Subject: Handling robot for our production cells

We build cells for gearbox and axle plants. We need a floor-standing six-axis robot arm of our own, with a gripper, and expect to fit 1,000 a year. It should sit in the middle of the market on price.

The arm must carry 175 kg at the tool flange, tool included, with the centre of gravity 200 mm in front of the flange. The gripper handles flat-sided parts of up to 40 kg and 280 mm across. Customers also mount their own tools, so the flange must follow ISO 9409-1-160-11-M12.

The wrist centre must reach 2.2 m from the vertical axis. Stations stand nearly all round, so we need at least 320 degrees of swing, and the arm must reach back over its own shoulder. Speeds: 100 degrees a second in swing, 90 at shoulder and elbow, then 150, 120 and 190 at the wrist's roll, bend and turn. It must repeat to 0.3 mm at the flange.

The base has to fit 1.4 x 1.0 m of floor. The whole robot may weigh 2.2 t, and a crane sets it down in one piece. The foundation will have M24 threaded anchors, placed to your drawing. Our own cabinet holds the controller and supplies 400 V three-phase servo power, 24 V and 48 V through plug-in cables.

The cells run three shifts in dust and oil mist. Plan for four million shoulder cycles. If power fails, the arm must stay where it is and the part must stay in the gripper. A fitter must be able to free each axis singly. If the control fails, mechanical stops on the three main axes must catch the loaded arm at full speed.

**Design reasoning**

**What the load does to the arm**

The payload weighs 175 x 9.81 = 1,717 N. Its centre lies 460 mm from the bend axis, 1,365 mm from the elbow and, with the arm right forward, 2,436 mm from the shoulder. That makes 790, 2,340 and 4,180 N m before the arm's own weight. These moments, the 320 degrees of swing and the 0.3 mm decide most of what follows.

**Reaching out, round and back**

1. **Links.** The shoulder stands 480 mm out and 880 mm up. The lower arm is 1,075 mm long, the elbow offset 200 and the forearm 890. With the arm 85 degrees forward the wrist reaches 480 + 1,071 + 912 = 2,463 mm.

2. **A one-sided lower arm.** It starts beside the shoulder drum and crosses over, so that its head stands beside the forearm. The forearm can then swing past it to point backward. A parallelogram would keep the elbow motor low, but it locks when its links come into line and can't give 230 degrees of elbow travel. The elbow motor therefore sits on its own axis.

3. **Motors in the wrist.** Shafts through the forearm would keep the bend and turn motors at the rear, but would fill the bore that the cables need. In the wrist they cost the elbow only 15.9 kg x 9.81 x 0.59 m + 8 kg x 9.81 x 0.89 m = 162 N m.

**Holding up the shoulder**

4. **A spring balancer.** A counterweight at 0.5 m would need 8,600 / (9.81 x 0.5) = 1,750 kg, which breaks the mass limit. Gas springs are lighter but lose pressure. Three nested steel springs pull 17 kN with the arm upright and 41 kN at 85 degrees forward. There the lever is 212 mm, so they give about 8.6 kN m. The upright arm is the dead centre, so they pull it back up from either side.

5. **Spring steel.** The inner spring is worst: 8 x 9.6 kN x 151 / (pi x 18³) = 633 MPa, or about 745 with the curvature factor. Four million cycles call for ground 51CrV4 bar, shot-peened. With the arm upright about 290 remain; whether the bar bears that swing of 455 has to be worked out before release.

**Axis by axis**

Gear losses are taken as 20%.

- **Swing:** ratio 35.6 x 91/17 = 190.6. The peak is set at 7,800 N m. The loaded arm holds about 5.6 kJ at full speed, so it gets there in about 0.8 s. The reducer's bearings bear 34 kN m of tilt; the arm asks an estimated 28.
- **Shoulder:** the motor gives 30 x 236 x 0.8 = 5,660 N m and the reducer bears 7,000. After the balancer an estimated 5,410 remain.
- **Elbow:** the motor gives 30 x 219 x 0.8 = 5,260 N m, the reducer 4,900. Payload and arm ask an estimated 4,685.
- **Roll:** 30 x 50.4 x 0.8 = 1,210 N m. The payload bent square to the forearm asks 790.
- **Bend:** 19 x 82.9 x 0.8 = 1,260 N m against 790, which leaves 470 for the head's weight and for acceleration.
- **Turn:** the 600 N m reducer holds the full load 600 / 1,717 = 0.35 m off its axis.

Cycloidal reducers with their own main bearings serve swing, shoulder, elbow and turn. The forearm's tube is weakest just behind its front bearing, where it is 128 mm outside and 104 inside. There the payload makes only about 16 MPa (1,850 N m / 116 cm³).

**Taking the play out of the wrist**

6. **Spur gears with adjustable centres.** Roll and bend each use two spur stages, which leave the axis hollow. A centre distance 0.1 mm too large adds 0.073 mm of play at the last wheel, or 0.13 mm at the flange 260 mm away. Each lay shaft therefore runs in two eccentrics with 0.15 mm of throw. Turned 45 degrees either way, they shift it by 0.106 mm. Play is set with the case shut.

7. **Shared pieces.** Both axes use the same output wheel, hub, lay shaft and eccentrics. The teeth are case-hardened 16MnCr5.

**Stopping a runaway arm**

8. **A trailing swing stop.** The buffer must be 72 degrees long to take the energy: 850 cm³ x 7 J = 5.9 kJ. Fixed in place beside a 30-degree lug, it would leave only 258 degrees of travel. Left loose in its channel, it trails along and allows 360.

9. **Shoulder and elbow.** Polyurethane blocks lie against cast abutments. The lug covers 80 of the forward shoulder block's 85 mm, so it can take 601 cm³ x 7 J = 4.2 kJ, and 4.1 arrive. Backward there is little room, so two more blocks meet behind the arm. At the elbow 0.9 kJ of motion and 4,685 N m x 0.21 rad = 1.0 of gravity arrive. Blocks 48 mm wide would take only 223 cm³ x 7 J = 1.6 kJ, since the lug covers 37 mm of their 46 mm of height. They can only grow outward, so they are 64 mm wide and take 307 cm³ x 7 J = 2.1 kJ, and the roll gears' case, which passes just outside them, is cut back there. Folding down, the wrist would meet the lower arm 71 degrees below square to it, or an estimated 6 degrees sooner when it is rolled. The travel therefore ends at 50 degrees, and the block, met at 51, gives way by 11, to 62.

**Gripping without dropping**

10. **A ball screw and parallel links.** An air cylinder for 6,500 N at 6 bar would be 117 mm in bore, wider than the 81 mm between the side plates. A braked gear motor and a 16 x 5 screw fit. At mid-stroke each pad presses with about 840 N, so two pads at a friction of 0.5 hold 840 N against the part's 392. The links keep the pads parallel and open them to 327 mm. The inner links are steel, because the crosshead's pins press on their slots; outer links, plates, blocks and fingers are aluminium.

**Cables, hoses and boards**

- The harness enters by two sockets at the rear of the base and rises through a 100 mm sleeve in the swing axis.
- The wrist's cables twist inside the forearm tube. A slip ring feeds the gripper.
- A board on the frame reads the six resolvers. Its buttons free one brake at a time while a seventh is held.
- A hose drains the swing reducer to the rear of the base.

**Making 1,000 a year**

- *Links, frame, base, balancer housing:* ductile iron, sand-cast on cores and milled. The volume pays for patterns, and hollow curved links would take many welds. Castings need draft, 4 mm of stock and 9 mm between raw faces that pass each other.
- *Wrist and gear covers, cable cap:* A356, gravity die-cast.
- *Gears:* turned, hobbed and hardened. *Shafts, hubs and rings:* turned.
- *Lids and plates:* laser-cut steel. *Gripper:* mostly milled from bar and plate.
- *Bought:* motors, reducers, bearings, seals, slip ring, ball screw, sockets.

**Putting it together and looking after it**

1. Build turntable, balancer, upper arm, wrist and gripper on benches. The balancer is closed in a press.
2. With the base on a stand, lay in sleeve and swing buffer, lower the turntable and screw it down from below.
3. Add shoulder reducer, cover and motor, then the lower arm, screwed from inside.
4. Hang the balancer and push in its eye shaft. Add upper arm and wrist.
5. Lay the harness from below. Fill with oil, master the axes with gauge pins and close the lids.
6. Lift by three threaded points, bolt down with eight M24, and fit the gripper by four screws.

**Check against the brief**

- *175 kg:* to be tested. Shoulder and elbow have only 3 to 4% of rated torque left. Heavier castings would use that up, so both moments have to be worked out again with weighed ones, and the links lightened if need be.
- *280 mm parts:* met with the pads, which open to 327 mm. The jaws that replace them may stand out from each finger by (327 + 2 x 4 - 280) / 2 = 27 mm at most. Closing fully takes about 3 s.
- *40 kg parts:* missed so far. The static grip is 2.1 times the weight at an assumed friction of 0.5, which oil on the parts will lower; below 0.23 they slip. So that none falls, jaws shaped to each kind of part must replace the pads. Their shape and their hold on the fingers have to be worked out from the parts themselves.
- *Flange standard:* met for screw circle, recess, dowel and rim. The rim is 200 mm across and masked from the paint, so tools can centre on it or in the recess.
- *Reach 2.2 m:* met, 2,463 mm.
- *Swing 320 degrees, back over the shoulder:* met, 360 degrees; the elbow turns the forearm to the rear.
- *Speeds:* the main motors need at most 3,540 of their 3,600 rpm, so swing, elbow and roll are met. The shoulder needs all 3,540, where its motor itself makes about 375 of the 400 V; to be tested. Swing, shoulder, elbow and turn can hold full torque at full speed only for seconds. The bend and turn motors are ordered for 1,660 and 3,200 rpm, where the turn motor itself makes about 387 of the 400 V; to be tested. If too little is left to drive the current, shoulder and turn need other windings.
- *0.3 mm:* to be tested. One arcminute of play at the bend makes 0.08 mm, but at the swing, 2,718 mm from the flange, 0.79. There the spur gears' 0.24 mm a mesh alone makes 2 x 0.24 / 136.5 / 35.6 x 2,718 = 0.27, so they must mesh closer, and the reducer's play has to be added.
- *Floor 1.4 x 1.0 m:* met, about 1.24 x 0.85 m.
- *M24 anchors:* met, eight screws reach 120 - 84 = 36 mm into them.
- *2.2 t:* met at the planned 1,720 kg. The castings may bring it to about 1,950, so the first robot is to be weighed.
- *One crane lift:* met for the arm, by three points; the gripper is screwed on afterwards.
- *Cabinet supplies:* met, through two sockets.
- *Power failure:* every motor has a spring-applied or holding brake; holding to be tested. The shoulder's must hold 5,410 / 236 = 23 N m, which its order doesn't name yet. Freeing axes singly is met with the cabinet's 24 V; a freed axis can sink, so the arm must be propped first. The board's buttons need 24 V, so each robot needs a battery pack, not in the model yet, that plugs into the signal socket when the power is cut. The pack feeds the board, but not the line that lifts all brakes at once; a main brake takes 24 V / 32 ohms = 0.75 A.
- *Mechanical stops:* to be tested. By the sums the blocks take what arrives, at the elbow 2.1 kJ against 1.9. They leave out a motor that still pushes: at its peak the elbow's adds 10,000 N m x 0.19 rad = 1.9 kJ. The cabinet must cut the drives before a block is met, or the blocks must grow. All ends rest on an assumed 7 J a cm³ and need a drop test. With the elbow folding down, that test must also show that a rolled wrist stays clear of the lower arm, for only about 3 degrees are left. The early end of this travel costs reach near the base.
- *Four million cycles, dust and oil mist:* to be tested.
- *Price:* not costed.
- *Castings:* small voids may remain in thick places; the first ones are to be sectioned or X-rayed.

**What is to be done next**

1. Draw the jaws to the buyer's parts: the model that follows has only the pads.
2. Release the robot only with the jaws, and with its battery pack in the box.

design.py (build123d, millimetres) builds the pieces and their assembly, and ends with product, the parts list, where each made piece names the folder of its shop programs. Its other words: bodies: what moves as one, the first standing still; joins: how the copies of a body hold; joints: a tree, each at 0 in the pose drawn; stops: copies that meet at the end of a range; loops: pins that close a linkage; couples: gears, screws, belts and cables; followers: pushed along until they touch; springs: their two ends; order: each copy with the way it comes from, and how far; show: about six seconds of the product at work; stands: false if it is held, hung or bolted down; mounted: what a wall, door or bench holds; pushed: stays until it is moved on; part_of: the larger machine; yearly: how many are made in a year; spec: the ratings, loads, sizes and flows of such a product; turn: leaves its place by turning; drives: what moves each axis; tools: tool points with their payload; harnesses: wires and cables with their ends, holds and runs, cut to length. Part 1 of 5:

FILE: design.py
import functools
import math
from dataclasses import dataclass, replace

from build123d import *


# ---------------------------------------------------------------- axes and links
SHOULDER_OUT, SHOULDER_HIGH = 480, 880
LOWER_ARM, LEAN = 1075, 30
ELBOW_OFFSET, FOREARM, WRIST_TO_FLANGE = 200, 890, 260
SWING_RANGE, SHOULDER_RANGE, ELBOW_RANGE = (-180, 180), (-65 + LEAN, 85 + LEAN), (-180 - LEAN, 50 - LEAN)

# ---------------------------------------------------------------- shop standards
STOCK, DRAFT, LEAD_IN = 4, 1.2, 0.8  # machining stock on castings, their draft, and the chamfer at a seat's mouth
PLAY, SNUG, TIGHT, SHRUNK = 0.06, 0.01, 0.03, 0.06  # off a pilot's diameter; on a small bearing's seat; on a pressed shank or a large bearing's seat; on a heavily loaded ring's seat
CAST_GAP = 9  # between faces that pass each other as cast
CLOSE = 0.02  # off the pilots of motors and reducers; where a motor drives straight into its reducer, their seats are ground in line
DOWEL_TRAVEL = 2  # of a dowel in its slot, each way
# Cap screws are of class 12.9 (floor bolts 8.8, countersunk screws 10.9) and, but for the earth screws, go in with thread locker; the near cover's get sealant under their heads
# The joint faces of gear cover, far cover, front ring and the output wheels' hubs get anaerobic flange sealant
SQUEEZED, GASKET, END_PLAY = 0.8, 2, 0.4  # what is left of an O-ring's cord or a gasket's sheet; a gasket as fitted; on a shaft between two bearings
PITCH = {3: 0.5, 4: 0.7, 5: 0.8, 6: 1, 8: 1.25, 10: 1.5, 12: 1.75, 16: 2, 20: 2.5, 24: 3}
PORT, PLUG_LONG = (12, 1.5), 10  # oil ports to DIN 3852 form Z: the 1:16 taper thread of a DIN 906 plug locks and seals in them when it is flush
CORD, CORD_GROOVE = 3, 4  # a sealing cord, and the width of its groove
CLEARANCE = {3: 3.4, 4: 4.5, 5: 5.5, 6: 6.6, 8: 9, 10: 11, 12: 13.5, 16: 17.5, 24: 26}
HEAD = {3: 5.5, 4: 7, 5: 8.5, 6: 10, 8: 13, 10: 16, 12: 18, 16: 24, 24: 36}
WAYS = {"+X": (1, 0, 0), "-X": (-1, 0, 0), "+Y": (0, 1, 0), "-Y": (0, -1, 0), "+Z": (0, 0, 1), "-Z": (0, 0, -1)}
HERE = Location()


def on(way, x=0, y=0, z=0, turn=0):
    """A place whose z points that way; its x is the link's x (y, where the way is along x)."""
    return Plane((x, y, z), x_dir=(0, 1, 0) if way[1] == "X" else (1, 0, 0), z_dir=WAYS[way]).location * Rot(0, 0, turn)


def polar(radius, degrees, about=(0, 0)):
    return about[0] + radius * math.cos(math.radians(degrees)), about[1] + radius * math.sin(math.radians(degrees))


def up(place, height):
    return place * Pos(0, 0, height)


def over(place, height=0):
    """The place at that height, turned to look the other way."""
    return place * Pos(0, 0, height) * Rot(180, 0, 0)


def spots(place, points):
    return [place * Pos(*point) for point in points]


def ring(place, radius, count, start=0, without=()):
    return spots(place, [polar(radius, start + 360 * k / count) for k in range(count) if k not in without])


def mirrored(half):
    """The corners of an outline that is symmetric about its first axis."""
    return half + [(p[0], -p[1], *p[2:]) for p in reversed(half) if p[1]]


def oblong(x0, x1, y0, y1, radius=0):
    return [(x0, y0, radius), (x1, y0, radius), (x1, y1, radius), (x0, y1, radius)]


def hexagon(flats):
    return [polar(flats / math.sqrt(3), 60 * k) for k in range(6)]


def sector(r0, r1, a0, a1):
    """The corners of a part of a ring, between two radii and two angles."""
    count = math.ceil((a1 - a0) / 60)
    half = (a1 - a0) / count / 2
    inner, outer = ([polar(r, a0), *[(*polar(r / math.cos(math.radians(half)), a0 + (2 * k + 1) * half), r) for k in range(count)], polar(r, a1)] for r in (r0, r1))
    return outer + inner[::-1]


def inset(corners, by):
    """The corners of the outline that runs inside a counter-clockwise one."""
    moved = []
    for before, corner, after in zip(corners[-1:] + corners, corners, corners[1:] + corners[:1]):
        at = complex(*corner[:2])
        came, goes = (way / abs(way) for way in (at - complex(*before[:2]), complex(*after[:2]) - at))
        at += 1j * (came + goes) * by / (1 + (goes / came).real)
        moved.append((at.real, at.imag, corner[2] - math.copysign(by, (goes / came).imag)))
    return moved


def stretches(corners):
    """Lines and arcs (start, end, point on the arc, signed radius) round corners (x, y, size): a size over 0 rounds, one under 0 chamfers."""
    turns = []
    for before, corner, after in zip(corners[-1:] + corners, corners, corners[1:] + corners[:1]):
        at, size = complex(*corner[:2]), corner[2] if len(corner) > 2 else 0
        back, ahead = (way / abs(way) for way in (complex(*before[:2]) - at, complex(*after[:2]) - at))
        if size > 0:
            half = math.acos((ahead / back).real) / 2
            reach, middle = size / math.tan(half), at + (back + ahead) / abs(back + ahead) * size * (1 / math.sin(half) - 1)
            turns.append((at + back * reach, at + ahead * reach, middle, math.copysign(size, -(ahead / back).imag)))
        else:
            turns.append((at - back * size, at - ahead * size, None, 0))
    path = [part for turn, then in zip(turns, turns[1:] + turns[:1]) for part in (turn, (turn[1], then[0], None, 0))]
    return [(*[None if p is None else (p.real, p.imag) for p in part[:3]], part[3]) for part in path if abs(part[1] - part[0]) > 1e-6]


def edges_of(path):
    return [Edge.make_three_point_arc(a, middle, b) if radius else Edge.make_line(a, b) for a, b, middle, radius in path]


def figure(corners, place=HERE):
    """The sketch inside those corners."""
    with BuildSketch() as sketch:
        with BuildLine():
            add(edges_of(stretches(corners)))
        make_face()
    face = sketch.face()
    return place * (face if face.normal_at().Z > 0 else -face)


def spin(profile, place=HERE, mode=Mode.ADD):
    """Revolves a profile of (radius, height) about the z of a place."""
    revolve(figure(profile, place * Plane.XZ.location), place.z_axis, mode=mode)


def barrel(place, d, z0, z1, mode=Mode.ADD):
    spin(oblong(0, d / 2, z0, z1), place, mode)


def boss(place, d, height, slope=3):
    """A round pad whose top lies at the place."""
    spin([(0, -height), (d / 2 + height * math.tan(math.radians(slope)), -height), (d / 2, 0, 2), (0, 0)], place)


def swept_round(profile):
    return Solid.revolve(Face(Wire.make_polygon([(r, 0, z) for r, z in profile])), 360, Axis.Z)


@dataclass
class Seat:
    """A round seat: its floor lies at the place and it is cleared for rise above. island: a spigot left in it; mouth: the height of its lead-in."""
    place: Location
    d: float
    rise: float
    mouth: float = 0
    island: float = 0

    def tools(self):
        r, inner = self.d / 2, self.island / 2
        wall = [(r, self.mouth - LEAD_IN), (r + LEAD_IN, self.mouth), (r, self.mouth)] if self.mouth else []
        return [self.place * swept_round([(inner, 0), (r, 0), *wall, (inner, self.mouth)] if wall else [(inner, 0), (r, 0), (r, self.rise), (inner, self.rise)])]


@dataclass
class Flat:
    """A milled face at the place, cleared for rise above it within the corners."""
    place: Location
    corners: list
    rise: float = STOCK + 1

    def tools(self):
        return [self.place * Solid.extrude(figure(self.corners), (0, 0, self.rise))]


@dataclass
class Groove:
    """A groove or slot in the face at the place, along a path of lines and arcs. fits: its flanks locate a pin."""
    place: Location
    path: list
    wide: float = CORD_GROOVE
    deep: float = SQUEEZED * CORD
    fits: bool = False

    @property
    def line(self):
        return Wire(edges_of(self.path))

    def tools(self):
        face = Face(self.line.offset_2d(self.wide / 2), [self.line.offset_2d(-self.wide / 2)] if self.line.is_closed else [])
        return [self.place * Solid.extrude(face, (0, 0, -self.deep))]


@dataclass
class Holes:
    """Holes that go down from their places. kind: drill, tap or ream; spot: (diameter, height) of a spot face or counterbore; sink: of a countersink; onward: a passage behind a thread; fine: its pitch, if not coarse."""
    places: list
    d: float
    depth: float
    kind: str = "drill"
    through: bool = False
    spot: tuple = None
    sink: float = 0
    onward: float = 0
    fine: float = 0

    @property
    def pitch(self):
        return self.fine or PITCH[self.d]

    @property
    def core(self):
        return round(self.d - self.pitch + 0.001, 1) if self.kind == "tap" else self.d - 0.2 if self.kind == "ream" else self.d

    @property
    def drilled(self):
        return self.depth + self.onward + (0 if self.through else 2 * self.pitch if self.kind == "tap" else 0.6 if self.kind == "ream" else 0)

    def within(self, place):
        return replace(self, places=[place.inverse() * p for p in self.places])

    def only(self, *numbers):
        return replace(self, places=[self.places[k] for k in numbers])

    def tools(self):
        r, core = self.d / 2, self.core / 2
        top = [(0, self.spot[1]), (self.spot[0] / 2, self.spot[1]), (self.spot[0] / 2, 0), (r, 0)] if self.spot else [(0, 0.5), (r, 0.5)]
        if self.sink:
            top = [(0, 0), (self.sink / 2, 0), (r, r - self.sink / 2)]
        below = [(core, -self.depth), (core, -self.drilled)] if self.drilled > self.depth else []
        tool = swept_round([*top, (r, -self.depth), *below, (0, -self.drilled - (0 if self.through else core / math.tan(math.radians(59))))])
        return [place * tool for place in self.places]


@dataclass
class Screws:
    """A set of socket screws: the places of their heads, their size, and the grip that they pass before their thread."""
    places: list
    d: int
    length: int
    grip: float
    sunk: bool = False

    def clear(self, spot=0, past=0.5):
        return Holes(self.places, CLEARANCE[self.d], self.grip + past, through=True, spot=(HEAD[self.d] + 2, spot) if spot else None, sink=2.24 * self.d * self.sunk)

    def tapped(self, through=0):
        return Holes([up(p, -self.grip) for p in self.places], self.d, through or math.ceil(self.length - self.grip + 2 * PITCH[self.d]), "tap", bool(through))

    @property
    def name(self):
        return f"{'ISO10642' if self.sunk else 'ISO4762'} M{self.d}x{self.length}"


def machine(*features):
    """Cuts faces, seats and holes from the part that is being built."""
    add([tool for feature in features for tool in feature.tools()], mode=Mode.SUBTRACT, clean=False)


@dataclass
class Gear:
    """Involute spur teeth of 20 degrees from z0 to z1; a gap lies on x."""
    module: float
    teeth: int
    z0: float
    z1: float
    shift: float = 0
    backlash: float = 0.12

    @property
    def pitch_r(self):
        return self.module * self.teeth / 2

    @property
    def tip_r(self):
        return self.pitch_r + self.module * (1 + self.shift)

    def flank(self):
        """(radius, degrees) from the root to past the tip, as the hob generates it."""
        m, slope = self.module, math.radians(20)
        nose, line = 0.3 * m, self.shift * m
        width = lambda h: math.pi * m / 4 + self.backlash / 2 + (h - line) * math.tan(slope)
        centre = line - 1.25 * m + nose
        rack = [(width(centre) - nose / math.cos(slope) + nose * math.cos(a), centre - nose * math.sin(a), a) for a in map(math.radians, (90, 55, 32, 20))]
        along = self.pitch_r * math.sin(slope)
        top = (math.sqrt(along ** 2 + (self.tip_r + 0.1 * m) ** 2 - self.pitch_r ** 2) - along) * math.sin(slope)
        rack += [(width(h), h, slope) for h in (rack[-1][1] + (top - rack[-1][1]) * f for f in (0.35, 0.6, 0.8, 1))]
        touch = [(-h / math.tan(a), self.pitch_r + h, s) for s, h, a in rack]
        return [(math.hypot(x, y), math.degrees(math.atan2(x, y) - (x - s) / self.pitch_r)) for x, y, s in touch]

    def tools(self):
        flank, step, edges = self.flank(), 360 / self.teeth, []
        for k in range(self.teeth):
            left, right = ([Vector(*polar(r, k * step + side * a)) for r, a in flank] for side in (-1, 1))
            edges += [Edge.make_spline(left[::-1]), Edge.make_line(left[0], right[0]), Edge.make_spline(right), Edge.make_line(right[-1], polar(flank[-1][0], (k + 1) * step - flank[-1][1]))]
        return [Pos(0, 0, self.z0) * Solid.extrude(Face(Wire.make_circle(self.tip_r + 5), [Wire(edges)]), (0, 0, self.z1 - self.z0))]

    def meshing(self, other, its_turn, bearing):
        """The turn at which this gear meshes with another, from which it lies at that bearing."""
        return bearing + 180 + (180 + (bearing - its_turn) * other.teeth) / self.teeth


@dataclass(frozen=True)
class Motor:
    """A servo motor: flange face at z = 0, body above it. The shaft end is bored for a pinion; sockets: (way, x, y, z) of power and signal;
    wall: of the case round the stator; rotor: its share of the stator's diameter; stack: where stator, brake and resolver lie, as shares of the length."""
    side: float
    length: float
    flange: float
    circle: float
    screw: int
    pilot: float
    shaft: float
    shaft_out: float
    bore: float
    bore_deep: float
    plug: float
    sockets: tuple
    wall: float = 14
    rotor: float = 0.58
    stack: tuple = ((0.12, 0.62), (0.66, 0.8), (0.83, 0.9))

    @property
    def o_ring(self):
        return self.pilot + 8, 3

    def screws(self, place, length):
        return Screws(ring(up(place, self.flange), self.circle / 2, 4, 45), self.screw, length, self.flange)

    def plugs(self, place):
        return [place * on(*socket) for socket in self.sockets]


@dataclass(frozen=True)
class Coil:
    """A spring of the balancer; seat, front: the heights of its steps on the piston and in the housing."""
    wire: float
    outer: float
    turns: float
    free: float
    seat: float
    front: float
    hand: str

    @property
    def inner_r(self):
        return self.outer / 2 - self.wire

    def fitted(self, room):
        return room - self.seat - self.front


@dataclass(frozen=True)
class Stop:
    """The end stops of an axis: a lug runs into a polyurethane buffer, a part of a ring that lies on the floor in front of an abutment. Lengths round the axis are in degrees."""
    floor: Location
    radii: tuple
    high: float
    long: float
    lug: tuple
    travel: tuple
    overrun: float = 1

    @property
    def abutment(self):
        return self.lug[1] + self.travel[1] + self.overrun + self.long, self.lug[0] + self.travel[0] - self.overrun - self.long + 360

    @property
    def outline(self):
        return sector(*self.radii, -self.long / 2, self.long / 2)

    @property
    def buffers(self):
        return [self.floor * Rot(0, 0, self.abutment[0] - self.long / 2), over(self.floor * Rot(0, 0, self.abutment[1] + self.long / 2), self.high)]

    def screws(self, length, heel=4.5, out=0):
        return Screws(spots(up(self.floor, self.high), [polar(out or sum(self.radii) / 2, end + side * heel) for end, side in zip(self.abutment, (-1, 1))]), 10, length, self.high, True)


@dataclass(frozen=True)
class Reducer:
    """A cycloidal reducer: the carrier's face at z = 0, the input above. flange: (diameter, from, to); spigot: (diameter, height) on the carrier."""
    length: float
    case: float
    flange: tuple
    carrier: float
    spigot: tuple
    input_d: float
    input_end: float
    o_ring: tuple
    groove: float  # the height of the O-ring: round the case, or in the flange's face


# ---------------------------------------------------------------- the links' frames: x to the rear, y away from the motors
LOWER = Pos(-SHOULDER_OUT, 0, SHOULDER_HIGH) * Rot(0, LEAN, 0)
ELBOW = Pos((LOWER * Pos(0, 0, LOWER_ARM)).position)
FORE = ELBOW * Pos(0, 0, ELBOW_OFFSET)
WRIST = FORE * Pos(-FOREARM, 0, 0)
HAND = WRIST * Pos(-WRIST_TO_FLANGE, 0, 0) * Rot(0, 0, 180)  # x toward the finger tips

# ---------------------------------------------------------------- bought drives and bearings
MAIN_MOTOR = Motor(185, 290, 18, 215, 12, 130, 42, 20, 22, 38, 23, (("-X", -92.5, -20, 222), ("-X", -92.5, 20, 222)))
BEND_MOTOR = Motor(140, 210, 12, 150, 8, 80, 32, 12, 18, 30, 17, (("+Z", 20, 40, 210), ("+Z", -20, 40, 210)), 8, 0.66, ((0.11, 0.66), (0.69, 0.82), (0.85, 0.91)))
TURN_MOTOR = Motor(110, 200, 10, 126, 6, 70, 26, 8, 14, 24, 17, (("-X", -55, 0, 88), ("-X", -55, 0, 112)))
PLUG_OUT, PLUG_IN = 14, 12
SWING_REDUCER = Reducer(145, 440, (510, 75, 110), 330, None, 138, 171, (448, 3.5), 75)  # size 500 hollow: it bears 34 kN m of tilt, and the arm asks 28 at the most
SHOULDER_REDUCER = Reducer(143, 320, (395, 8, 135), 290, (170, 8), 42, 230, (370, 3.5), 135)  # size 700
ELBOW_REDUCER = Reducer(100, 285, (335, 35, 65), 250, (140, 8), 42, 240, (290, 3), 65)  # size 500
TURN_REDUCER = Reducer(70, 160, (190, 20, 40), 130, (60, 4), 26, 87, (155, 3), 55)  # size 60
SWING_RATIO, SHOULDER_RATIO, ELBOW_RATIO, TURN_RATIO = 35.6, 236, 219, 101
IDLER_BEARING, LAY_BEARING, PINION_BEARING = (25, 47, 12), (25, 52, 15), (17, 40, 12)  # 6005, NJ 205, NJ 203
FRONT_BEARING, REAR_BEARING = (150, 210, 38), (130, 180, 32)  # 32930, 32926
TILT_BEARING, EYE_BEARING = (130, 180, 24), (50, 90, 28)  # 61926-2RS, BS2-2210-2RS
SWING_SEAL, TUBE_SEAL, TILT_SEAL, GUARD_SEAL = (115, 140, 12), (170, 200, 15), (130, 160, 12), (70, 90, 10)  # DIN 3760
ROD_BUSH, LINK_BUSH, SCREW_BUSH = (60, 65, 40), (20, 23, 14), (10, 12, 8)

# ---------------------------------------------------------------- base
BASE_HALF, BASE_TOP, BASE_WALL, DECK_TOP = 425, 96, 14, 142
HOOD_FOOT, HOOD_UNDER, HOOD_TOP, HOOD_END, BULKHEAD = 392, 10, 222, 792, 704
NECK_TOP, PEDESTAL_TOP, DUCT_TOP = 190, 290, 156
REDUCER_1 = on("+Z", z=PEDESTAL_TOP)
FLOOR_SEAT, FLOOR_WASHER = 80, (25, 44, 4)
FLOOR_SEATS = spots(on("+Z", z=FLOOR_SEAT), mirrored([(-305, 293), (-252, 336), (261, 335), (345, 325)]))
FLOOR_BOLTS = Screws([up(place, FLOOR_WASHER[2]) for place in FLOOR_SEATS], 24, 120, FLOOR_SEAT + FLOOR_WASHER[2])
BASE_SCREWS = Screws(ring(over(REDUCER_1, -30), 120, 12, 15), 16, 55, 30)
DUCT_LID = on("+Z", 338, 0, DUCT_TOP)
DUCT_SCREWS = Screws(spots(up(DUCT_LID, 3), mirrored([(-66, 37), (66, 37)])), 8, 16, 3)
FLOOR_PLATE = on("-Z", 560, 0, HOOD_UNDER)
FLOOR_PLATE_SCREWS = Screws(spots(up(FLOOR_PLATE, 3), mirrored([(-100, 404), (110, 404)])), 6, 16, 3)
PANEL_GASKET, PANEL_THICK = on("+X", BULKHEAD, 0, 108), 5
PANEL, PANEL_OUTLINE, PANEL_WINDOW = up(PANEL_GASKET, GASKET), oblong(-174, 174, -82, 82, 10), oblong(-145, 145, -52, 52, 12)
PANEL_SCREWS = Screws(spots(up(PANEL, PANEL_THICK), mirrored([(-160, 68), (0, 68), (160, 68)])), 6, 16, PANEL_THICK + GASKET)
POWER_SOCKET, SIGNAL_SOCKET = spots(up(PANEL, PANEL_THICK), [(-50, 0), (90, 0)])
SOCKET_SIZES = {"Power socket": (112, 35), "Signal socket": (52, 35)}  # cut-outs for housings of sizes 24 B and 6 B to EN 175301-801
SOCKET_SCREWS = Screws([p for place, (wide, _) in zip((POWER_SOCKET, SIGNAL_SOCKET), SOCKET_SIZES.values()) for p in spots(up(place, 4), mirrored([(-wide / 2 - 9, 16), (wide / 2 + 9, 16)]))], 4, 8, 4)
SLEEVE_D, SLEEVE_FLANGE, SLEEVE_RING = SWING_SEAL[0], (150, 8), (128, 3)  # its O-ring also keeps it from turning
# The swing reducer drains at its lowest face, through the pedestal and a hose, to a plug beside the connector plate
PEDESTAL_THICK, DRAIN_RING, DRAIN_BOSS, FITTING_HIGH = 33, (15, 2.5), 28, 18
DRAIN_PORT, DRAIN_PLUG = REDUCER_1 * Pos(*polar(120, 30)), on("+X", BULKHEAD, 215, 60)
DRAIN_FITTINGS = [over(DRAIN_PORT, -PEDESTAL_THICK), over(DRAIN_PLUG, -DRAIN_BOSS)]
# All buffers are of 60 Shore D polyurethane: squeezed by 35% it presses with 40 MPa and has taken 7 J a cm3. Each is met 1 degree past the end of travel
# The swing's buffer trails loose between pedestal and skirt, so that a full turn is free. The skirt's lug meets the middle of one steel shoe, and the two prongs of a lug
# on the pedestal meet the ends of the other. The 5.6 kJ of the loaded arm at full speed squeeze it by 25 degrees, with 130 kN at the end
SHOE_ANGLE, SKIRT_BORE, PEDESTAL_R, PRONG_HIGH, PRONG_ANGLE = 9, 227, 180, 21, 24
SWING_STOP = Stop(on("+Z", z=NECK_TOP), (186, 221), 95, 72, (75, 105), SWING_RANGE, 1 + 2 * SHOE_ANGLE)
PEDESTAL_LUGS = [SWING_STOP.floor * Rot(0, 0, end + side * PRONG_ANGLE / 2) for end, side in zip(SWING_STOP.abutment, (1, -1))]
SWING_BUFFER = SWING_STOP.floor * Rot(0, 0, -90)
SWING_SHOES = [SWING_BUFFER * Rot(0, 0, side * (SWING_STOP.long + SHOE_ANGLE) / 2) * on(way, sum(SWING_STOP.radii) / 2, 0, SWING_STOP.high / 2) for side, way in ((1, "+Y"), (-1, "-Y"))]

# ---------------------------------------------------------------- swing housing and frame
FRAME_FOOT, FRAME_FLOOR, SHELF_TOP, GEAR_ROOF = 470, 505, 530, 488
WALL_OUT, WALL_IN, DRUM_RIM, DRUM_R, FRAME_REAR = -230, -195, -62, 282, 240
RIBS, RIB_FOOT, RIB_R, RIB_WIDE, RIB_START = 24, 326, 315, 38, 12
SWING_BEARING, SWING_GEARS = 252, 458  # the direction of motor 1 from the axis; the height of its gears
CENTRE_GEAR, IDLER_GEAR, SWING_PINION = Gear(3, 91, 0, 26), Gear(3, 62, 0, 26), Gear(3, 17, -1, 28)
IDLER_OUT = CENTRE_GEAR.pitch_r + IDLER_GEAR.pitch_r
MOTOR_1_OUT = IDLER_OUT + IDLER_GEAR.pitch_r + SWING_PINION.pitch_r
IDLER_XY, MOTOR_1_XY = polar(IDLER_OUT, SWING_BEARING), polar(MOTOR_1_OUT, SWING_BEARING)
IDLER_TURN = IDLER_GEAR.meshing(CENTRE_GEAR, 0, SWING_BEARING)
IDLER = on("+Z", *IDLER_XY, SWING_GEARS, IDLER_TURN)
PINION_1 = on("+Z", *MOTOR_1_XY, SWING_GEARS, SWING_PINION.meshing(IDLER_GEAR, IDLER_TURN, SWING_BEARING))
MOTOR_1 = on("+Z", *MOTOR_1_XY, SHELF_TOP + 2)
MOTOR_1_SCREWS = MAIN_MOTOR.screws(MOTOR_1, 35)
REDUCER_1_SCREWS = Screws(ring(up(REDUCER_1, SWING_REDUCER.flange[2]), 242, 24), 12, 50, 35)
CENTRE_GEAR_SCREWS = Screws(ring(on("+Z", z=SWING_GEARS + 14), 78, 6), 8, 25, 11)
IDLER_SCREW = Screws([over(IDLER, -5)], 12, 70, 50)
FRAME_SCREWS = Screws(ring(on("-Z", z=FRAME_FOOT - 130), 296, RIBS, -RIB_START, without=(7, 8, 9, 0, 12)), 12, 150, 130)
# The pan under idler and pinion has four screws of its own, and a cord runs round the whole joint, inside all screws
PAN, PAN_CORD_R = on("+Z", z=FRAME_FOOT, turn=SWING_BEARING), 274
PAN_OUTLINE = mirrored([(MOTOR_1_OUT + 62, 46, 22), (IDLER_OUT + 20, 153, 8), (IDLER_OUT - 20, 153, 5)])
PAN_SCREWS = Screws(spots(over(PAN, -25), mirrored([(392, 42), (327, 85)])), 10, 45, 25)
PAN_GROOVE = Groove(PAN, stretches(mirrored([(MOTOR_1_OUT + 44, 24, 42), (*polar(PAN_CORD_R, 26), 10), *[(*polar(PAN_CORD_R / math.cos(math.radians(22)), a), PAN_CORD_R - 9) for a in (48, 92, 136)],
                                             (-PAN_CORD_R / math.cos(math.radians(22)), 0, PAN_CORD_R - 9)])))
FRAME_DOWELS = ring(on("+Z", z=FRAME_FOOT), 296, 2, RIB_START)
OIL_LEVEL = SWING_GEARS + 24  # the level plug: the oil covers three quarters of the teeth's width, and reaches both idler bearings
SUMP_PLUG, LEVEL_PLUG = (Rot(0, 0, RIB_START + 5.5 * 360 / RIBS) * on("+X", r, 0, z) for r, z in ((282, 372), (RIB_R + 3, OIL_LEVEL)))
FLOOR_PLUGS = spots(on("+Z", z=FRAME_FLOOR), [(190, -90), (-205, 10)])
AXIS_2 = (-SHOULDER_OUT, SHOULDER_HIGH)


def at_shoulder(y, turn=0):
    return on("-Y", AXIS_2[0], y, AXIS_2[1], turn)


ARM_FACE, COVER_SEAT, COVER_HIGH, COVER_PILOT = -55, -232, 73, 372
REDUCER_2, SHOULDER_COVER, MOTOR_2 = at_shoulder(ARM_FACE), at_shoulder(COVER_SEAT), at_shoulder(COVER_SEAT - COVER_HIGH, 90)
REDUCER_2_SCREWS = Screws(ring(up(REDUCER_2, SHOULDER_REDUCER.flange[2] + 24), 173, 32), 12, 45, 24)
JACKING_HOLES = Holes(ring(up(REDUCER_2, SHOULDER_REDUCER.flange[2] + 24), 173, 2, 180 / 32), 12, 29, "tap", True)
COVER_SCREWS = Screws(ring(up(SHOULDER_COVER, 12), 203, 20), 10, 30, 12)
COVER_PLUGS = spots(up(SHOULDER_COVER, 22), [polar(168, angle) for angle in (30, 252)])  # fill and drain; the fill hole sets the level, under air for the warm oil to swell into
COVER_RING = (378, 3.5)  # its O-ring; the cover's seat and the reducer's are ground in line
MOTOR_2_SCREWS = MAIN_MOTOR.screws(MOTOR_2, 35)
ARM_SCREWS = Screws(ring(over(REDUCER_2, -32), 115, 18), 16, 55, 32)
# The robot is lifted with the lower arm 10 degrees forward and the elbow folded right down, by three chains to a hook 3.6 m above the floor. Swivel rings in the
# two M20 threads take 10 and 7 kN, and a bolt-on ring on the wall's two M12 threads 3 kN; in service plugs and screws close them
LIFTING_POINTS, LIFTING_PLUG = [on("+Z", -555, -132, 1160), on("+Z", -110, 282, 702)], (20, 20)
LIFTING_SCREWS = Screws(spots(on("-Y", y=WALL_OUT - 9), [(220, 843), (220, 711)]), 12, 16, 0)
BOX_FRONT, BOX_BACK, BOX_HALF, BOX_X, BOX_Z = 330, 236, 144, 0, 590  # the board box on the far side
BOX_FACE = on("+Y", BOX_X, BOX_FRONT, BOX_Z)
BOX_LID, LID_OUTLINE, BOX_WINDOW = up(BOX_FACE, GASKET), oblong(-143, 143, -85, 85, 12), oblong(-121, 121, -62, 62, 8)
BOX_SCREWS = Screws(spots(up(BOX_LID, 3), mirrored([(-132, 74), (0, 74), (132, 74)])), 6, 16, 3 + GASKET)
BOARD_SIZE, BOARD_THICK, STANDOFF = (230, 110), 1.6, 10
BOARD = up(BOX_LID, 3 - STANDOFF - BOARD_THICK)
BOARD_HOLES, CELL_HOLDER = mirrored([(-108, 48), (-15, 48), (45, 48), (108, 48)]), (-82, -6)
BUTTONS = [(-90 + 30 * k, -36) for k in range(7)]  # one for each brake, and one that has to be held as well
GUARD_THICK = 8  # the buttons lie 4 mm deep in their guard
BUTTON_GUARD = up(BOX_LID, 3)
GUARD_SCREWS = Screws(spots(up(BUTTON_GUARD, GUARD_THICK), [(x, BUTTONS[0][1] + 8) for x in (-75, 75)]), 5, 12, GUARD_THICK)
BOARD_PLUGS = [(-90 + 30 * k, 32) for k in range(7)]
BOARD_SCREWS = Screws([over(p) for p in spots(BOARD, BOARD_HOLES)], 3, 8, BOARD_THICK)
BOX_ENTRY = on("+Y", BOX_X, BOX_BACK, BOX_Z - BOARD_PLUGS[0][1])
ENTRY_SIZE, SIGNAL_CABLES = (216, 34), [10, 10, 10, 10, 5.5, 5.5, 8.5]
WALL_HOLE = on("-Y", -236, WALL_OUT, 597)

# ---------------------------------------------------------------- lower arm
# along the arm; front, rear; near face, far face; where the facet leaves the near face and meets the front; the depth of its scoop
ARM_ROWS = [(0, -176, 150, -44, 318, -140, 5, 1), (77, -206, 140, -44, 330, -165, 10, 1), (154, -229, 124, -44, 339, -186, 25, 1), (230, -246, 106, -44, 346, -194, 50, 3),
            (307, -256, 96, -43, 351, -190, 90, 8), (384, -257, 110, -18, 355, -180, 140, 13), (461, -253, 138, 58, 358, -170, 195, 14), (538, -249, 186, 148, 361, -172, 245, 11),
            (614, -246, 210, 185, 364, -182, 265, 7), (691, -245, 222, 187, 365, -196, 255, 3), (768, -245, 230, 187, 365, -210, 235, 1), (845, -245, 236, 187, 365, -216, 225, 1),
            (921, -244, 240, 187, 365, -216, 222, 1), (998, -243, 241, 187, 365, -215, 222, 1), (LOWER_ARM, -240, 238, 187, 365, -212, 222, 1)]
ARM_WALL, HUB_R, HUB_FAR, HEAD_R, HEAD_FACE, HEAD_FAR = 10, 166, 346, 246, 180, 374  # the hub stays wide to its far end, so that the spindle reaches its screw seats
HEAD_RIM = HEAD_FACE + 1  # the head's face outside the reducer's seat, as cast
HEAD_BOSS, HUB_RIM = 33, 22  # behind the elbow reducer's seat; under the hub's lid
ARM_LIDS = [on("+Y", y=HUB_FAR), on("+Y", y=HEAD_FAR, z=LOWER_ARM)]
ARM_LID_SCREWS = Screws([p for lid in ARM_LIDS for p in ring(up(lid, 3), 153, 6)], 6, 16, 3)
HATCH = on("+Y", y=HEAD_FAR - 4, z=500)
HATCH_SCREWS = Screws(ring(up(HATCH, 8), 82, 4, 45), 6, 20, 8)
GROMMET = (70, 84)  # bore and groove

# ---------------------------------------------------------------- balancer: z from the trunnions to the eye
TRUNNION = (325, 40, 787)
EYE_OUT, EYE_DIP = 215, LEAN + math.degrees(math.atan2(SHOULDER_HIGH - TRUNNION[2], SHOULDER_OUT + TRUNNION[0]))  # the dead centre is the upright arm
EYE_XZ = polar(EYE_OUT, -EYE_DIP, AXIS_2)
BALANCER_SPAN = math.dist(EYE_XZ, TRUNNION[::2])
BALANCER = Plane(TRUNNION, x_dir=(0, 1, 0), z_dir=(EYE_XZ[0] - TRUNNION[0], 0, EYE_XZ[1] - TRUNNION[2])).location
CAN_R, CAN_WALL, CAN_REAR, CAN_FRONT, SPRING_SEAT = 175, 13, -172, 445, 424
CAN_FLANGE = [(*polar(222, 90 * k + side * 17), 30) for k in range(4) for side in (-1, 1)]
JOURNAL_FROM, BRACKET_THICK = 211, 56
ROD_REAR, EYE_NECK, EYE_R, EYE_WIDE, EYE_THREAD = -109, 92, 64, 46, (36, 2)
ROD_LONG = round(BALANCER_SPAN - EYE_NECK - ROD_REAR)
ROD = up(BALANCER, BALANCER_SPAN - EYE_NECK - ROD_LONG)
# Three nested springs pull 17 kN with the arm upright and 41 kN with it 85 degrees forward. They take 4700 N m off the shoulder at 45 degrees and 8600 at 85, and leave it 5410 at the most
SPRINGS = {"Outer spring": Coil(29, 304, 7, 730, 4, 0, "right"), "Middle spring": Coil(23, 234, 9, 720, 16, 0, "left"), "Inner spring": Coil(18, 169, 11.5, 675, 28, 12, "right")}
SPRING_STEEL = "51CrV4, ground bar, 1500 MPa"  # shot-peened
SPRING_ROOM = SPRING_SEAT - (BALANCER_SPAN - EYE_NECK - ROD_LONG)
EYE = on("+Y", EYE_XZ[0], TRUNNION[1], EYE_XZ[1])
EAR_NEAR, EAR_FAR = -36, 70  # from the eye's middle
BRACKETS = [on("-Y", TRUNNION[0], TRUNNION[1] - JOURNAL_FROM - 1, TRUNNION[2]), on("+Y", TRUNNION[0], TRUNNION[1] + JOURNAL_FROM + 1, TRUNNION[2])]
BRACKET_SCREWS = Screws([place * on("+X", FRAME_REAR + 52 - TRUNNION[0], side * 92, BRACKET_THICK / 2) for place in BRACKETS for side in (-1, 1)], 16, 80, 52)
REAR_PLATE = over(BALANCER, CAN_REAR)
REAR_PLATE_SCREWS = Screws([p for side in (-1, 1) for p in ring(up(REAR_PLATE, 12), 192, 4, side * 13)], 12, 35, 12)
REAR_CAP_SCREWS = Screws(ring(up(REAR_PLATE, 20), 92, 6), 6, 16, 8)
GUIDE_SCREWS = Screws(ring(up(BALANCER, CAN_FRONT + 16), 86, 6), 10, 30, 16)
PISTON_SCREWS = Screws(ring(over(ROD, -20), 17, 4, 45), 12, 45, 20)
EYE_SHAFT_SCREWS = Screws(ring(up(EYE, EAR_FAR + 8), 37, 4, 45 + EYE_DIP), 6, 20, 8)
# The rod is tightened on the eye to 600 N m by its flats, with thread locker, and a set screw secures it
ROD_FLATS, ROD_SET_SCREW = [ROD * on(way, side * 27.5, 0, ROD_LONG - 15) for way, side in (("+X", 1), ("-X", -1))], (8, 10)
# The loaded arm at full speed brings 2.7 kJ, and gravity 93 J a degree. Forward that is 4.1 kJ, and a buffer in the drum takes 4.5 in 14 degrees, with 156 kN at the end;
# it then fills nine tenths of its channel, and the springs, whose ends are ground, are still 9 mm from solid
SHOULDER_STOP = Stop(over(REDUCER_2, 95), (211, 257), 85, 40, (LEAN - 108, LEAN - 72), (-SHOULDER_RANGE[1], -SHOULDER_RANGE[0]))
SHOULDER_BUFFER_SCREWS = SHOULDER_STOP.screws(100)
# Backward the arm has 5 degrees to the far pillar, and brings 3.2 kJ: a block on the pillar and one on the arm's ribbed back meet and take 3.1, and the drum's buffer 0.3 more
PILLAR_Y, PILLAR_SEAT, BACK_BUFFER = TRUNNION[1] + JOURNAL_FROM + 1, 826, (80, BRACKET_THICK, 58)
ON_PILLAR = on("+Z", 70, PILLAR_Y + BRACKET_THICK / 2, PILLAR_SEAT)
ON_BACK = (LOWER * Rot(0, SHOULDER_STOP.overrun - SHOULDER_RANGE[0], 0)).inverse() * over(ON_PILLAR, 2 * BACK_BUFFER[2])
BACK_BUFFERS = [ON_PILLAR, LOWER * ON_BACK]
BACK_BUFFER_SCREWS = Screws([up(place, 18) for place in BACK_BUFFERS], 10, 30, 18)

# ---------------------------------------------------------------- the last gear stage of roll and bend: z from the wheel's hub face
OUTPUT_WHEEL, LAY_PINION = Gear(3, 95, 33, 73, -0.4, 0.01), Gear(3, 14, 32, 76, 0.4, 0.01)
ROLL_WHEEL, BEND_WHEEL, MOTOR_PINION = Gear(1.5, 104, 76, 98, -0.4, 0.05), Gear(1.5, 171, 76, 98, -0.4, 0.05), Gear(1.5, 14, 75, 101, 0.4, 0.05)
HUB_LONG, WEB_UNDER, WHEEL_WEB, WHEEL_BORE, WHEEL_PILOT, CASE_JOINT, LAY_FACE = 45, 48, 62, 70, 80, MOTOR_PINION.z1, 30
WHEEL_SEAT, WHEEL_SHRUNK, LAY_COLLAR = 35, 0.08, 31  # a lay wheel goes at 180 C onto its shaft from liquid nitrogen; the collars bear on the bearings' inner rings
HUB_NOSE = 124  # a pilot, and from it a cone of 25 degrees that opens the seal's lip
# Each lay bearing sits in an eccentric. The outer one passes the cover, and its key, which stands off centre and fits one way only, takes the inner one along through the hollow shaft.
# With the case shut, a pin spanner turns both until the last mesh has 0.02 mm of play (one minute of arc at the joint with the first stage), and three screws clamp the flange
ECCENTRIC_D, ECCENTRIC_SEAT, ECCENTRIC_FLOOR, THROW = 62, 10, 5, 0.15
COVER_LAND, INDEX_R, INDEX_SWING = 23, 38, 45  # the flange's seat over the cover's joint face; its slots
FLANGE_UNDER = LAY_BEARING[2] + END_PLAY - COVER_LAND
ECCENTRIC_FLANGE = (90, FLANGE_UNDER, FLANGE_UNDER - 5)
KEY_FLATS, KEY_OFF, KEY_DEEP, LAY_BORE = 7, 1, 11, 12
LAY_OUT = OUTPUT_WHEEL.pitch_r + LAY_PINION.pitch_r


def wheel_screws(place):
    return Screws(ring(up(place, WHEEL_WEB), 51, 15), 10, 80, WHEEL_WEB)


def gear_train(hub, wheel, motor_xy):
    """The places of lay shaft, its wheel and the motor's pinion, with their teeth in mesh."""
    far, near = math.hypot(*motor_xy), wheel.pitch_r + MOTOR_PINION.pitch_r
    bearing = math.degrees(math.atan2(*motor_xy[::-1]) + math.acos(min(1, (LAY_OUT ** 2 + far ** 2 - near ** 2) / (2 * LAY_OUT * far))))
    lay = polar(LAY_OUT, bearing)
    onward = math.degrees(math.atan2(motor_xy[1] - lay[1], motor_xy[0] - lay[0]))
    return hub * Pos(*lay) * Rot(0, 0, LAY_PINION.meshing(OUTPUT_WHEEL, 0, bearing)), hub * Pos(*lay), hub * Pos(*motor_xy) * Rot(0, 0, MOTOR_PINION.meshing(wheel, 0, onward))


def eccentrics(hub, lay):
    """The floors of a lay shaft's two eccentrics, in the housing and in the cover; at the middle of their range, the throw lies across the line of centres."""
    x, y, _ = (hub.inverse() * lay).position
    middle = hub * Pos(x, y) * Rot(0, 0, math.degrees(math.atan2(y, x)) + 90) * Pos(-THROW, 0)
    return [up(middle, LAY_FACE - LAY_BEARING[2]), over(middle, CASE_JOINT + LAY_BEARING[2] + END_PLAY)]


def index_screws(places):
    return Screws([p for place in places for p in ring(over(place, ECCENTRIC_FLANGE[2]), INDEX_R, 3)], 5, 16, round(ECCENTRIC_FLANGE[1] - ECCENTRIC_FLANGE[2]))


# ---------------------------------------------------------------- arm housing
BARREL_R, BARREL_FRONT, MOTOR_4_ASIDE, MOTOR_4_FACE, MOTOR_3_FACE = 130, -190, 240, 175, -80
TUBE_R, TUBE_END, TUBE_FLANGE, ELBOW_RIM = 97, 274, -460, HEAD_RIM - CAST_GAP
CASE_REAR, CASE_BOSS = TUBE_END + CASE_JOINT, 30
CASE_OUTLINE = [(172, -172, 165), (172, 110, 150), (-10, 246, 100), (-165, 131, 70), (-368, 126, 124), (-368, -126, 124), (-170, -131, 150), (-70, -177, 150)]
CASE_BOLTS = [(-353, 0), (-318, 81), (-318, -81), (-215, 115), (-215, -115), (-105, 156), (-10, 202), (92, 150), (152, 58), (150, -58), (65, -148), (-58, -158)]
ROLL_HUB = FORE * on("+X", TUBE_END)
ROLL_LAY, ROLL_LAY_WHEEL, PINION_4 = gear_train(ROLL_HUB, ROLL_WHEEL, (-MOTOR_4_ASIDE, 0))
ROLL_ECCENTRICS = eccentrics(ROLL_HUB, ROLL_LAY)
REDUCER_3, MOTOR_3, MOTOR_4 = ELBOW * on("-Y", y=HEAD_FACE), ELBOW * on("-Y", y=MOTOR_3_FACE, turn=90), FORE * on("-X", MOTOR_4_FACE, -MOTOR_4_ASIDE)
REDUCER_3_SCREWS = Screws(ring(over(REDUCER_3, ELBOW_REDUCER.flange[1]), 158, 16, 11.25), 12, 45, 30)
ELBOW_SCREWS = Screws(ring(over(REDUCER_3, -30), 97, 14), 16, 55, 30)
MOTOR_3_SCREWS, MOTOR_4_SCREWS = MAIN_MOTOR.screws(MOTOR_3, 35), MAIN_MOTOR.screws(MOTOR_4, 35)
MOTOR_3_PAD = 14
ELBOW_PLUGS = spots(up(MOTOR_3, -MOTOR_3_PAD), [(0, -115), (-115, 0)])  # fill and drain
# Payload, links and rotor bring 0.9 kJ at full speed, and gravity 1.0 more; a buffer takes 2.1 in 11 degrees, with 95 kN or 23 kN m at the end.
# Folding down, the travel ends early enough for the squeezed buffer to keep even a rolled wrist off the lower arm. The screws stay within the head's rim
ELBOW_STOP = Stop(up(REDUCER_3, HEAD_FACE - HEAD_RIM), (208, 272), 46, 31, (203, 223), ELBOW_RANGE)
ELBOW_BUFFER_SCREWS = ELBOW_STOP.screws(60, out=232)
FRONT_RING = FORE * on("-X", BARREL_FRONT)
FRONT_RING_SCREWS = Screws(ring(up(FRONT_RING, 27), 117, 28), 8, 40, 27)
TUBE = FORE * on("+X")
ROLL_WHEEL_SCREWS = wheel_screws(ROLL_HUB)
GEAR_COVER, GEAR_COVER_THICK = up(ROLL_HUB, CASE_JOINT), 30
GEAR_COVER_SCREWS = Screws(spots(up(GEAR_COVER, 16), CASE_BOLTS[:3] + CASE_BOLTS[4:10] + CASE_BOLTS[11:]), 8, 30, 16)
GEAR_COVER_DOWELS = spots(GEAR_COVER, [CASE_BOLTS[3], CASE_BOLTS[10]])
ROLL_PLUGS = spots(up(GEAR_COVER, GEAR_COVER_THICK), [(-20, 160), (0, -130), (-300, 55), (-300, -55)])  # fill, drain and two levels
CAP_FACE, CAP_WINDOW = up(GEAR_COVER, GEAR_COVER_THICK), 55
CABLE_CAP = up(CAP_FACE, GASKET)
CABLE_CAP_SCREWS = Screws(ring(up(CAP_FACE, 8), 107, 4, CAP_WINDOW + 45), 6, 16, 8)
# The cap squeezes a gasket, and in its spout a split grommet round the wrist's five cables
SPOUT, SPOUT_SPAN, SPOUT_NOTCH, WRIST_BUNDLE = Rot(0, 0, CAP_WINDOW) * on("+X"), (86, 117), (42, 42), 16

# ---------------------------------------------------------------- wrist
FORK_END, FORK_GAP, TILT_FLAT, TILT_SEAT, THROAT, NEAR_RIM = FOREARM + TUBE_FLANGE, 115, 112, 109, 216, -160
FAR_RIM, TILT_SEAL_AT = TILT_SEAT + CASE_JOINT, HUB_LONG - TILT_BEARING[2] - TILT_SEAL[2] - 0.5
MOTOR_5_OUT, MOTOR_5_FACE, MOTOR_5_PAD = LAY_OUT + BEND_WHEEL.pitch_r + MOTOR_PINION.pitch_r, 103, BEND_MOTOR.side / 2 + 2
FAR_CHEEK = mirrored([(398, 88, 50), (272, 161, 70), (172, 144, 70), (77, 212, 190), (-212, 212, 210)])
FAR_BOLTS = mirrored([(381, 45), (268, 139), (116, 166), (-10, 197), (-135, 144), (-192, 43)])

NEAR_CHEEK = mirrored([(400, 85, 70), (320, 143, 90), (160, 141, 200), (100, 148, 200), (-120, 122, 170), (-226, 0, 72)])
NEAR_CROWN = mirrored([(372, 108, 85), (262, 122, 120), (178, 106, 80), (112, 144, 50), (-118, 117, 165), (-220, 0, 68)])
NEAR_BOLTS = mirrored([(385, 56), (302, 127), (196, 127)])
WRIST_SCREWS = Screws(ring(up(TUBE, TUBE_FLANGE + 20), 112, 24, 7.5), 8, 35, 20)
BEND_HUB, TRUNNION_HUB = WRIST * on("+Y", y=TILT_SEAT), WRIST * on("-Y", y=-TILT_SEAT)
BEND_LAY, BEND_LAY_WHEEL, PINION_5 = gear_train(BEND_HUB, BEND_WHEEL, (MOTOR_5_OUT, 0))
BEND_ECCENTRICS = eccentrics(BEND_HUB, BEND_LAY)
INNER_ECCENTRICS, OUTER_ECCENTRICS = zip(ROLL_ECCENTRICS, BEND_ECCENTRICS)
BEND_WHEEL_SCREWS = wheel_screws(BEND_HUB)
TRUNNION_SCREWS = Screws(ring(up(TRUNNION_HUB, 22), 51, 10, 18), 10, 40, 22)
MOTOR_5 = WRIST * on("-Y", MOTOR_5_OUT, MOTOR_5_FACE)
MOTOR_5_SCREWS = BEND_MOTOR.screws(MOTOR_5, 22)
FAR_COVER, NEAR_COVER = up(BEND_HUB, CASE_JOINT), WRIST * on("-Y", y=NEAR_RIM)
FAR_COVER_SCREWS = Screws(spots(up(FAR_COVER, 12), FAR_BOLTS[:2] + FAR_BOLTS[3:9] + FAR_BOLTS[10:]), 8, 25, 12)
BEND_PLUGS, PLUG_BOSS = spots(up(FAR_COVER, 24), mirrored([(-40, 145), (330, 55)])), 14  # fill and drain at both ends of the case
FAR_COVER_DOWELS = spots(FAR_COVER, [FAR_BOLTS[2], FAR_BOLTS[9]])
NEAR_COVER_SCREWS = Screws(spots(up(NEAR_COVER, 17), NEAR_BOLTS), 8, 30, 17)
# A cord seals the near cover's rim, and two screws from inside the fork draw its front down
NEAR_GROOVE, CHEEK_BOLTS = Groove(over(NEAR_COVER), stretches(inset(NEAR_CHEEK, 5))), mirrored([(-15, 118)])
CHEEK_SCREWS = Screws(spots(WRIST * on("+Y", y=-FORK_GAP), CHEEK_BOLTS), 6, 60, -NEAR_RIM - FORK_GAP, True)
TILT_R, TILT_SIDE, TILT_FRONT, TILT_FLOOR = 127, 109, 203, 100
AXIS_6 = WRIST * on("-X")  # z toward the tool
REDUCER_6, MOTOR_6 = WRIST * on("+X", -195), WRIST * on("+X", -TILT_FLOOR)
REDUCER_6_SCREWS = Screws(ring(over(REDUCER_6, TURN_REDUCER.flange[1]), 87.5, 12, 15), 8, 90, 75)
LEAD_WAY = Holes([over(REDUCER_6, TURN_REDUCER.flange[1]) * Pos(-87.5, 0)], 10, 150, through=True)  # for the slip ring's lead
MOTOR_6_SCREWS = TURN_MOTOR.screws(MOTOR_6, 20)
SLIP_RING, SLIP_RING_SIZE = up(AXIS_6, 195.8), (130, 189, 18)

# ---------------------------------------------------------------- tool flange, ISO 9409-1-160-11-M12, and gripper
FLANGE = up(AXIS_6, WRIST_TO_FLANGE)
DISC_R, FLANGE_CIRCLE, FLANGE_RECESS, FLANGE_START = 100, 160, 100, 15  # the disc's rim, face and recess are masked from the paint, since tools centre there
FLANGE_PLACES = ring(FLANGE, FLANGE_CIRCLE / 2, 12, FLANGE_START)
DISC_SCREWS = Screws(ring(up(FLANGE, -25), 40, 10, 18), 10, 55, 40)
ADAPTER_THICK, PALM_FRONT, PALM_HALF = 28, 72, 40.5
ADAPTER_SCREWS = Screws([up(FLANGE_PLACES[k], 14) for k in (0, 5, 6, 11)], 12, 30, 14)  # beside the side plates, so that the gripper comes off whole
FLANGE_DOWEL, FLANGE_TAPS = FLANGE_PLACES[3:4], replace(ADAPTER_SCREWS.tapped(), places=FLANGE_PLACES[:3] + FLANGE_PLACES[4:])
HAND_LEAD = 72  # the height of the gripper's lead over the axis
HAND_LEAD_WAY = Holes([HAND * on("+X", PALM_FRONT, 0, HAND_LEAD)], 14, PALM_FRONT + 47, through=True)
LEAD_BUSH, LEAD_GROMMET = 7, (5, HAND_LEAD_WAY.d + 0.4, 10)
TOOL_PLUG, CONTACT_GAP = up(HAND_LEAD_WAY.places[0], -PALM_FRONT), 0.5  # its spring contacts meet the slip ring's in the flange's face as the gripper is screwed on
PALM_SCREWS = Screws(spots(HAND * on("+X", PALM_FRONT - 12), mirrored([(-24, 52), (24, 52)])), 10, 50, PALM_FRONT - 12 - ADAPTER_THICK)
PALM_DOWELS = spots(HAND * on("+X", ADAPTER_THICK), mirrored([(-25, 80)]))
PLATE_THICK, LINK_THICK, LINK_R, LINK_LONG, LINK_OPEN, FINGER_HALF, LINK_GAP = 20, 14, 20, 190, 33, 25.5, 26
PLATE_OUTLINE, PLATE_CHAMFER = mirrored([(240, 120, 12), (102, 204, 22), (31, 105, 12)]), 2
INNER_PIVOT, OUTER_PIVOT, PALM_BOLT = (150, 81), (101, 151), (54, 100)
KNUCKLE = polar(LINK_LONG, LINK_OPEN, INNER_PIVOT)
HEEL = (OUTER_PIVOT[0] - INNER_PIVOT[0], OUTER_PIVOT[1] - INNER_PIVOT[1])  # the finger's outer pin, from its inner one
FINGER_LONG, FINGER_FACE, PAD_THICK, PAD_OUT = 198, -17, 4, 110
CROSS_PIN, CRANK_OPEN = 32, 26
CROSSHEAD_X = INNER_PIVOT[0] + (INNER_PIVOT[1] - CROSS_PIN) * math.tan(math.radians(CRANK_OPEN))
LINK_SWING = LINK_OPEN + math.degrees(math.asin((INNER_PIVOT[1] + FINGER_FACE - PAD_THICK) / LINK_LONG))
GRIP_STROKE = CROSSHEAD_X - INNER_PIVOT[0] + (INNER_PIVOT[1] - CROSS_PIN) * math.tan(math.radians(LINK_SWING - CRANK_OPEN))
# 6 N m on the ball screw pull 6500 N; each pad presses with 850 to 1000 N, which hold 40 kg twofold at a friction of 0.5
BALL_SCREW, BALL_LEAD, NUT_BODY, NOSE_FROM, NOSE_TO = 16, 5, 28, 205, 243
THRUST_BEARING = (10, 24, 9)  # 51100
THRUST_NUT = NOSE_FROM + 2 * THRUST_BEARING[2] + SCREW_BUSH[2]
THRUST_BEARINGS = [HAND * on("+X", NOSE_FROM), HAND * on("-X", THRUST_NUT)]
BALL_NUT = HAND * on("+X", CROSSHEAD_X + 15)
NUT_SCREWS = Screws(ring(up(BALL_NUT, 10), 19, 8, without=(0, 4)), 5, 20, 10)  # flange to DIN 69051
SIDES = [HAND, HAND * Rot(180, 0, 0)]  # the upper and the lower finger
PLATES = [side * on("-Y", y=-PALM_HALF) for side in SIDES]
GRIP_MOTOR = HAND * on("+X", PALM_FRONT)
GRIP_MOTOR_SCREWS = Screws(ring(up(GRIP_MOTOR, 8), 41, 4, 45), 5, 20, 8)
NOSE_DOWELS = [p for plate in PLATES for p in spots(plate, [(215, 0), (233, 0)])]
FINGERS = [side * on("-Y", KNUCKLE[0], 0, KNUCKLE[1]) for side in SIDES]
PALM_PINS = [side * on("-Y", x, 0, z) for side in SIDES for x, z in (INNER_PIVOT, OUTER_PIVOT)]
FINGER_PINS = [p for finger in FINGERS for p in spots(finger, [(0, 0), HEEL])]
LINK_PLACES = [up(pin, z) * Rot(0, 0, LINK_OPEN) for pin in PALM_PINS for z in (LINK_GAP, -LINK_GAP - LINK_THICK)]
PLATE_SCREWS = Screws([p for plate in PLATES for p in spots(up(plate, PLATE_THICK), mirrored([PALM_BOLT, INNER_PIVOT, OUTER_PIVOT]))], 10, 40, PLATE_THICK, True)
PIN_D, PIN_CONE, LINK_SINK = LINK_BUSH[0] - PLAY, 3, 22.4
PIN_INSET = (LINK_SINK - PIN_D) / 2 + PIN_CONE  # a finger pin's coned ends seat in the links' inner countersinks and keep the finger free
LINK_SCREWS = Screws([up(end, LINK_GAP + LINK_THICK) for pin in FINGER_PINS for end in (pin, over(pin))], 10, 25, LINK_THICK - PIN_INSET, True)
PADS = [finger * on("-Y", PAD_OUT, FINGER_FACE) for finger in FINGERS]

# ---------------------------------------------------------------- cable clips: the screw's place, x along the bundle; the bundle's diameter, and the height of a stand
CLIPS = {"base": (on("-Z", 540, 33, 129), 22),
         "floor": (on("+Z", -190, 84, FRAME_FLOOR), 44),
         "wall": (on("+Y", 64, WALL_IN, 745, 90), 29),
         "hatch": (over(HATCH) * Rot(0, 0, 90) * Pos(0, -31), 34, 25),
         "barrel": (FORE * Rot(-55, 0, 0) * on("+Z", -150, 0, BARREL_R + 5, -42), 34, 10),
         "crest": (FORE * on("+Z", 110, 0, BARREL_R + 5, -90), 29, 45),
         "cap": (CAP_FACE * Rot(0, 0, CAP_WINDOW) * Pos(134, -22), WRIST_BUNDLE, 12),
         "cheek": (WRIST * on("-Y", 190, -135, -68), WRIST_BUNDLE),
         "box": (on("-X", -BOX_HALF, 305, 645, -35), 34, 47),
         "spine": (FORE * Rot(-43, 0, 0) * on("+Z", 110, 0, BARREL_R + 5), WRIST_BUNDLE, 17)}
# The power socket's earth terminal is wired to the base, and the base, from a screw each, to lower arm and connector plate. All lugs lie on toothed washers,
# on faces that are masked from the paint; each other link has its motor's earth
EARTH_PAD, EARTH_WASHER, EARTH_LUG = up(HATCH, -16) * Pos(-56, 0), (6.4, 11, 0.7), 1
EARTHS = [on("-Z", 600, -120, 100), LOWER * EARTH_PAD, over(PANEL) * Pos(-130, 30) * Rot(0, 0, -90), on("-Z", 590, 140, 100), on("-Z", 600, -180, 100)]
BASE_EARTHS = (0, 3, 4)
EARTH_SCREWS = Screws([up(place, EARTH_WASHER[2] + EARTH_LUG) for place in EARTHS], 6, 12, EARTH_WASHER[2] + EARTH_LUG)
CLIP_FOOT = 3
CLIP_SCREWS = Screws([up(place, CLIP_FOOT) for place, *_ in CLIPS.values()], 6, 10, CLIP_FOOT)

# ---------------------------------------------------------------- mastering: two reamed holes across each axis take a gauge pin, or a bridge with two, in the pose as drawn
GAUGE_PIN = 8
SWING_GAUGE = [on("+Y", y=y, z=240) for y in (246, PEDESTAL_R - 1)]
SHOULDER_GAUGE = [up(SHOULDER_STOP.floor, z) * Pos(*polar(234, SHOULDER_STOP.abutment[1] - 8)) for z in (123, SHOULDER_STOP.high)]
ELBOW_GAUGE = [up(ELBOW_STOP.floor, z) * Pos(*polar(238, sum(ELBOW_STOP.lug) / 2)) for z in (CAST_GAP + 42, 0)]
ROLL_GAUGE = [FORE * on("+Y", x, y) for x, y in ((-160, BARREL_R), (-230, TUBE_R))]
BEND_GAUGE = [WRIST * on("-Y", -140, y) for y in (-FORK_GAP - 10, -TILT_SIDE)]
GAUGE_PLUG, GAUGE_PLUG_HEAD = (9.5, 9), (14, 3)  # after mastering it shuts the bend's hole, which passes the wall of the sealed wrist
TURN_GAUGE = [WRIST * on("-Z", x, 0, z) for x, z in ((-175, -TILT_R), (-230, -DISC_R))]


def clip_holes(*names, through=0):
    return CLIP_SCREWS.tapped(through).only(*[list(CLIPS).index(name) for name in names])


def clip_eye(d, lift=0):
    return Pos(0, d / 2 + 14, d / 2 + CLIP_FOOT + lift)


def dowel_holes(places, d=12, flip=False):
    return Holes([over(p) if flip else p for p in places], d, d + 1, "ream")


def dowel_slot(place, towards, d, deep):
    """Points at the dowel or spigot that centres the piece, and only keeps the piece from turning about it"""
    x, y, _ = (place.inverse() * towards).position
    return Groove(place * Rot(0, 0, math.degrees(math.atan2(y, x))), [((-DOWEL_TRAVEL, 0), (DOWEL_TRAVEL, 0), None, 0)], d + CLOSE, deep, True)


def hole_and_slot(dowels, d=12):
    """In the piece that is set down on two dowels."""
    hole = dowel_holes(dowels[:1], d, True)
    return hole, dowel_slot(over(dowels[1]), dowels[0], d, hole.depth)


def gauge_hole(place, through=0):
    return Holes([place], GAUGE_PIN, through or GAUGE_PIN + 1, "ream", bool(through))


def plug_holes(places, depth, onward=0):
    return Holes(places, PORT[0], depth, "tap", not onward, onward=onward, fine=PORT[1])
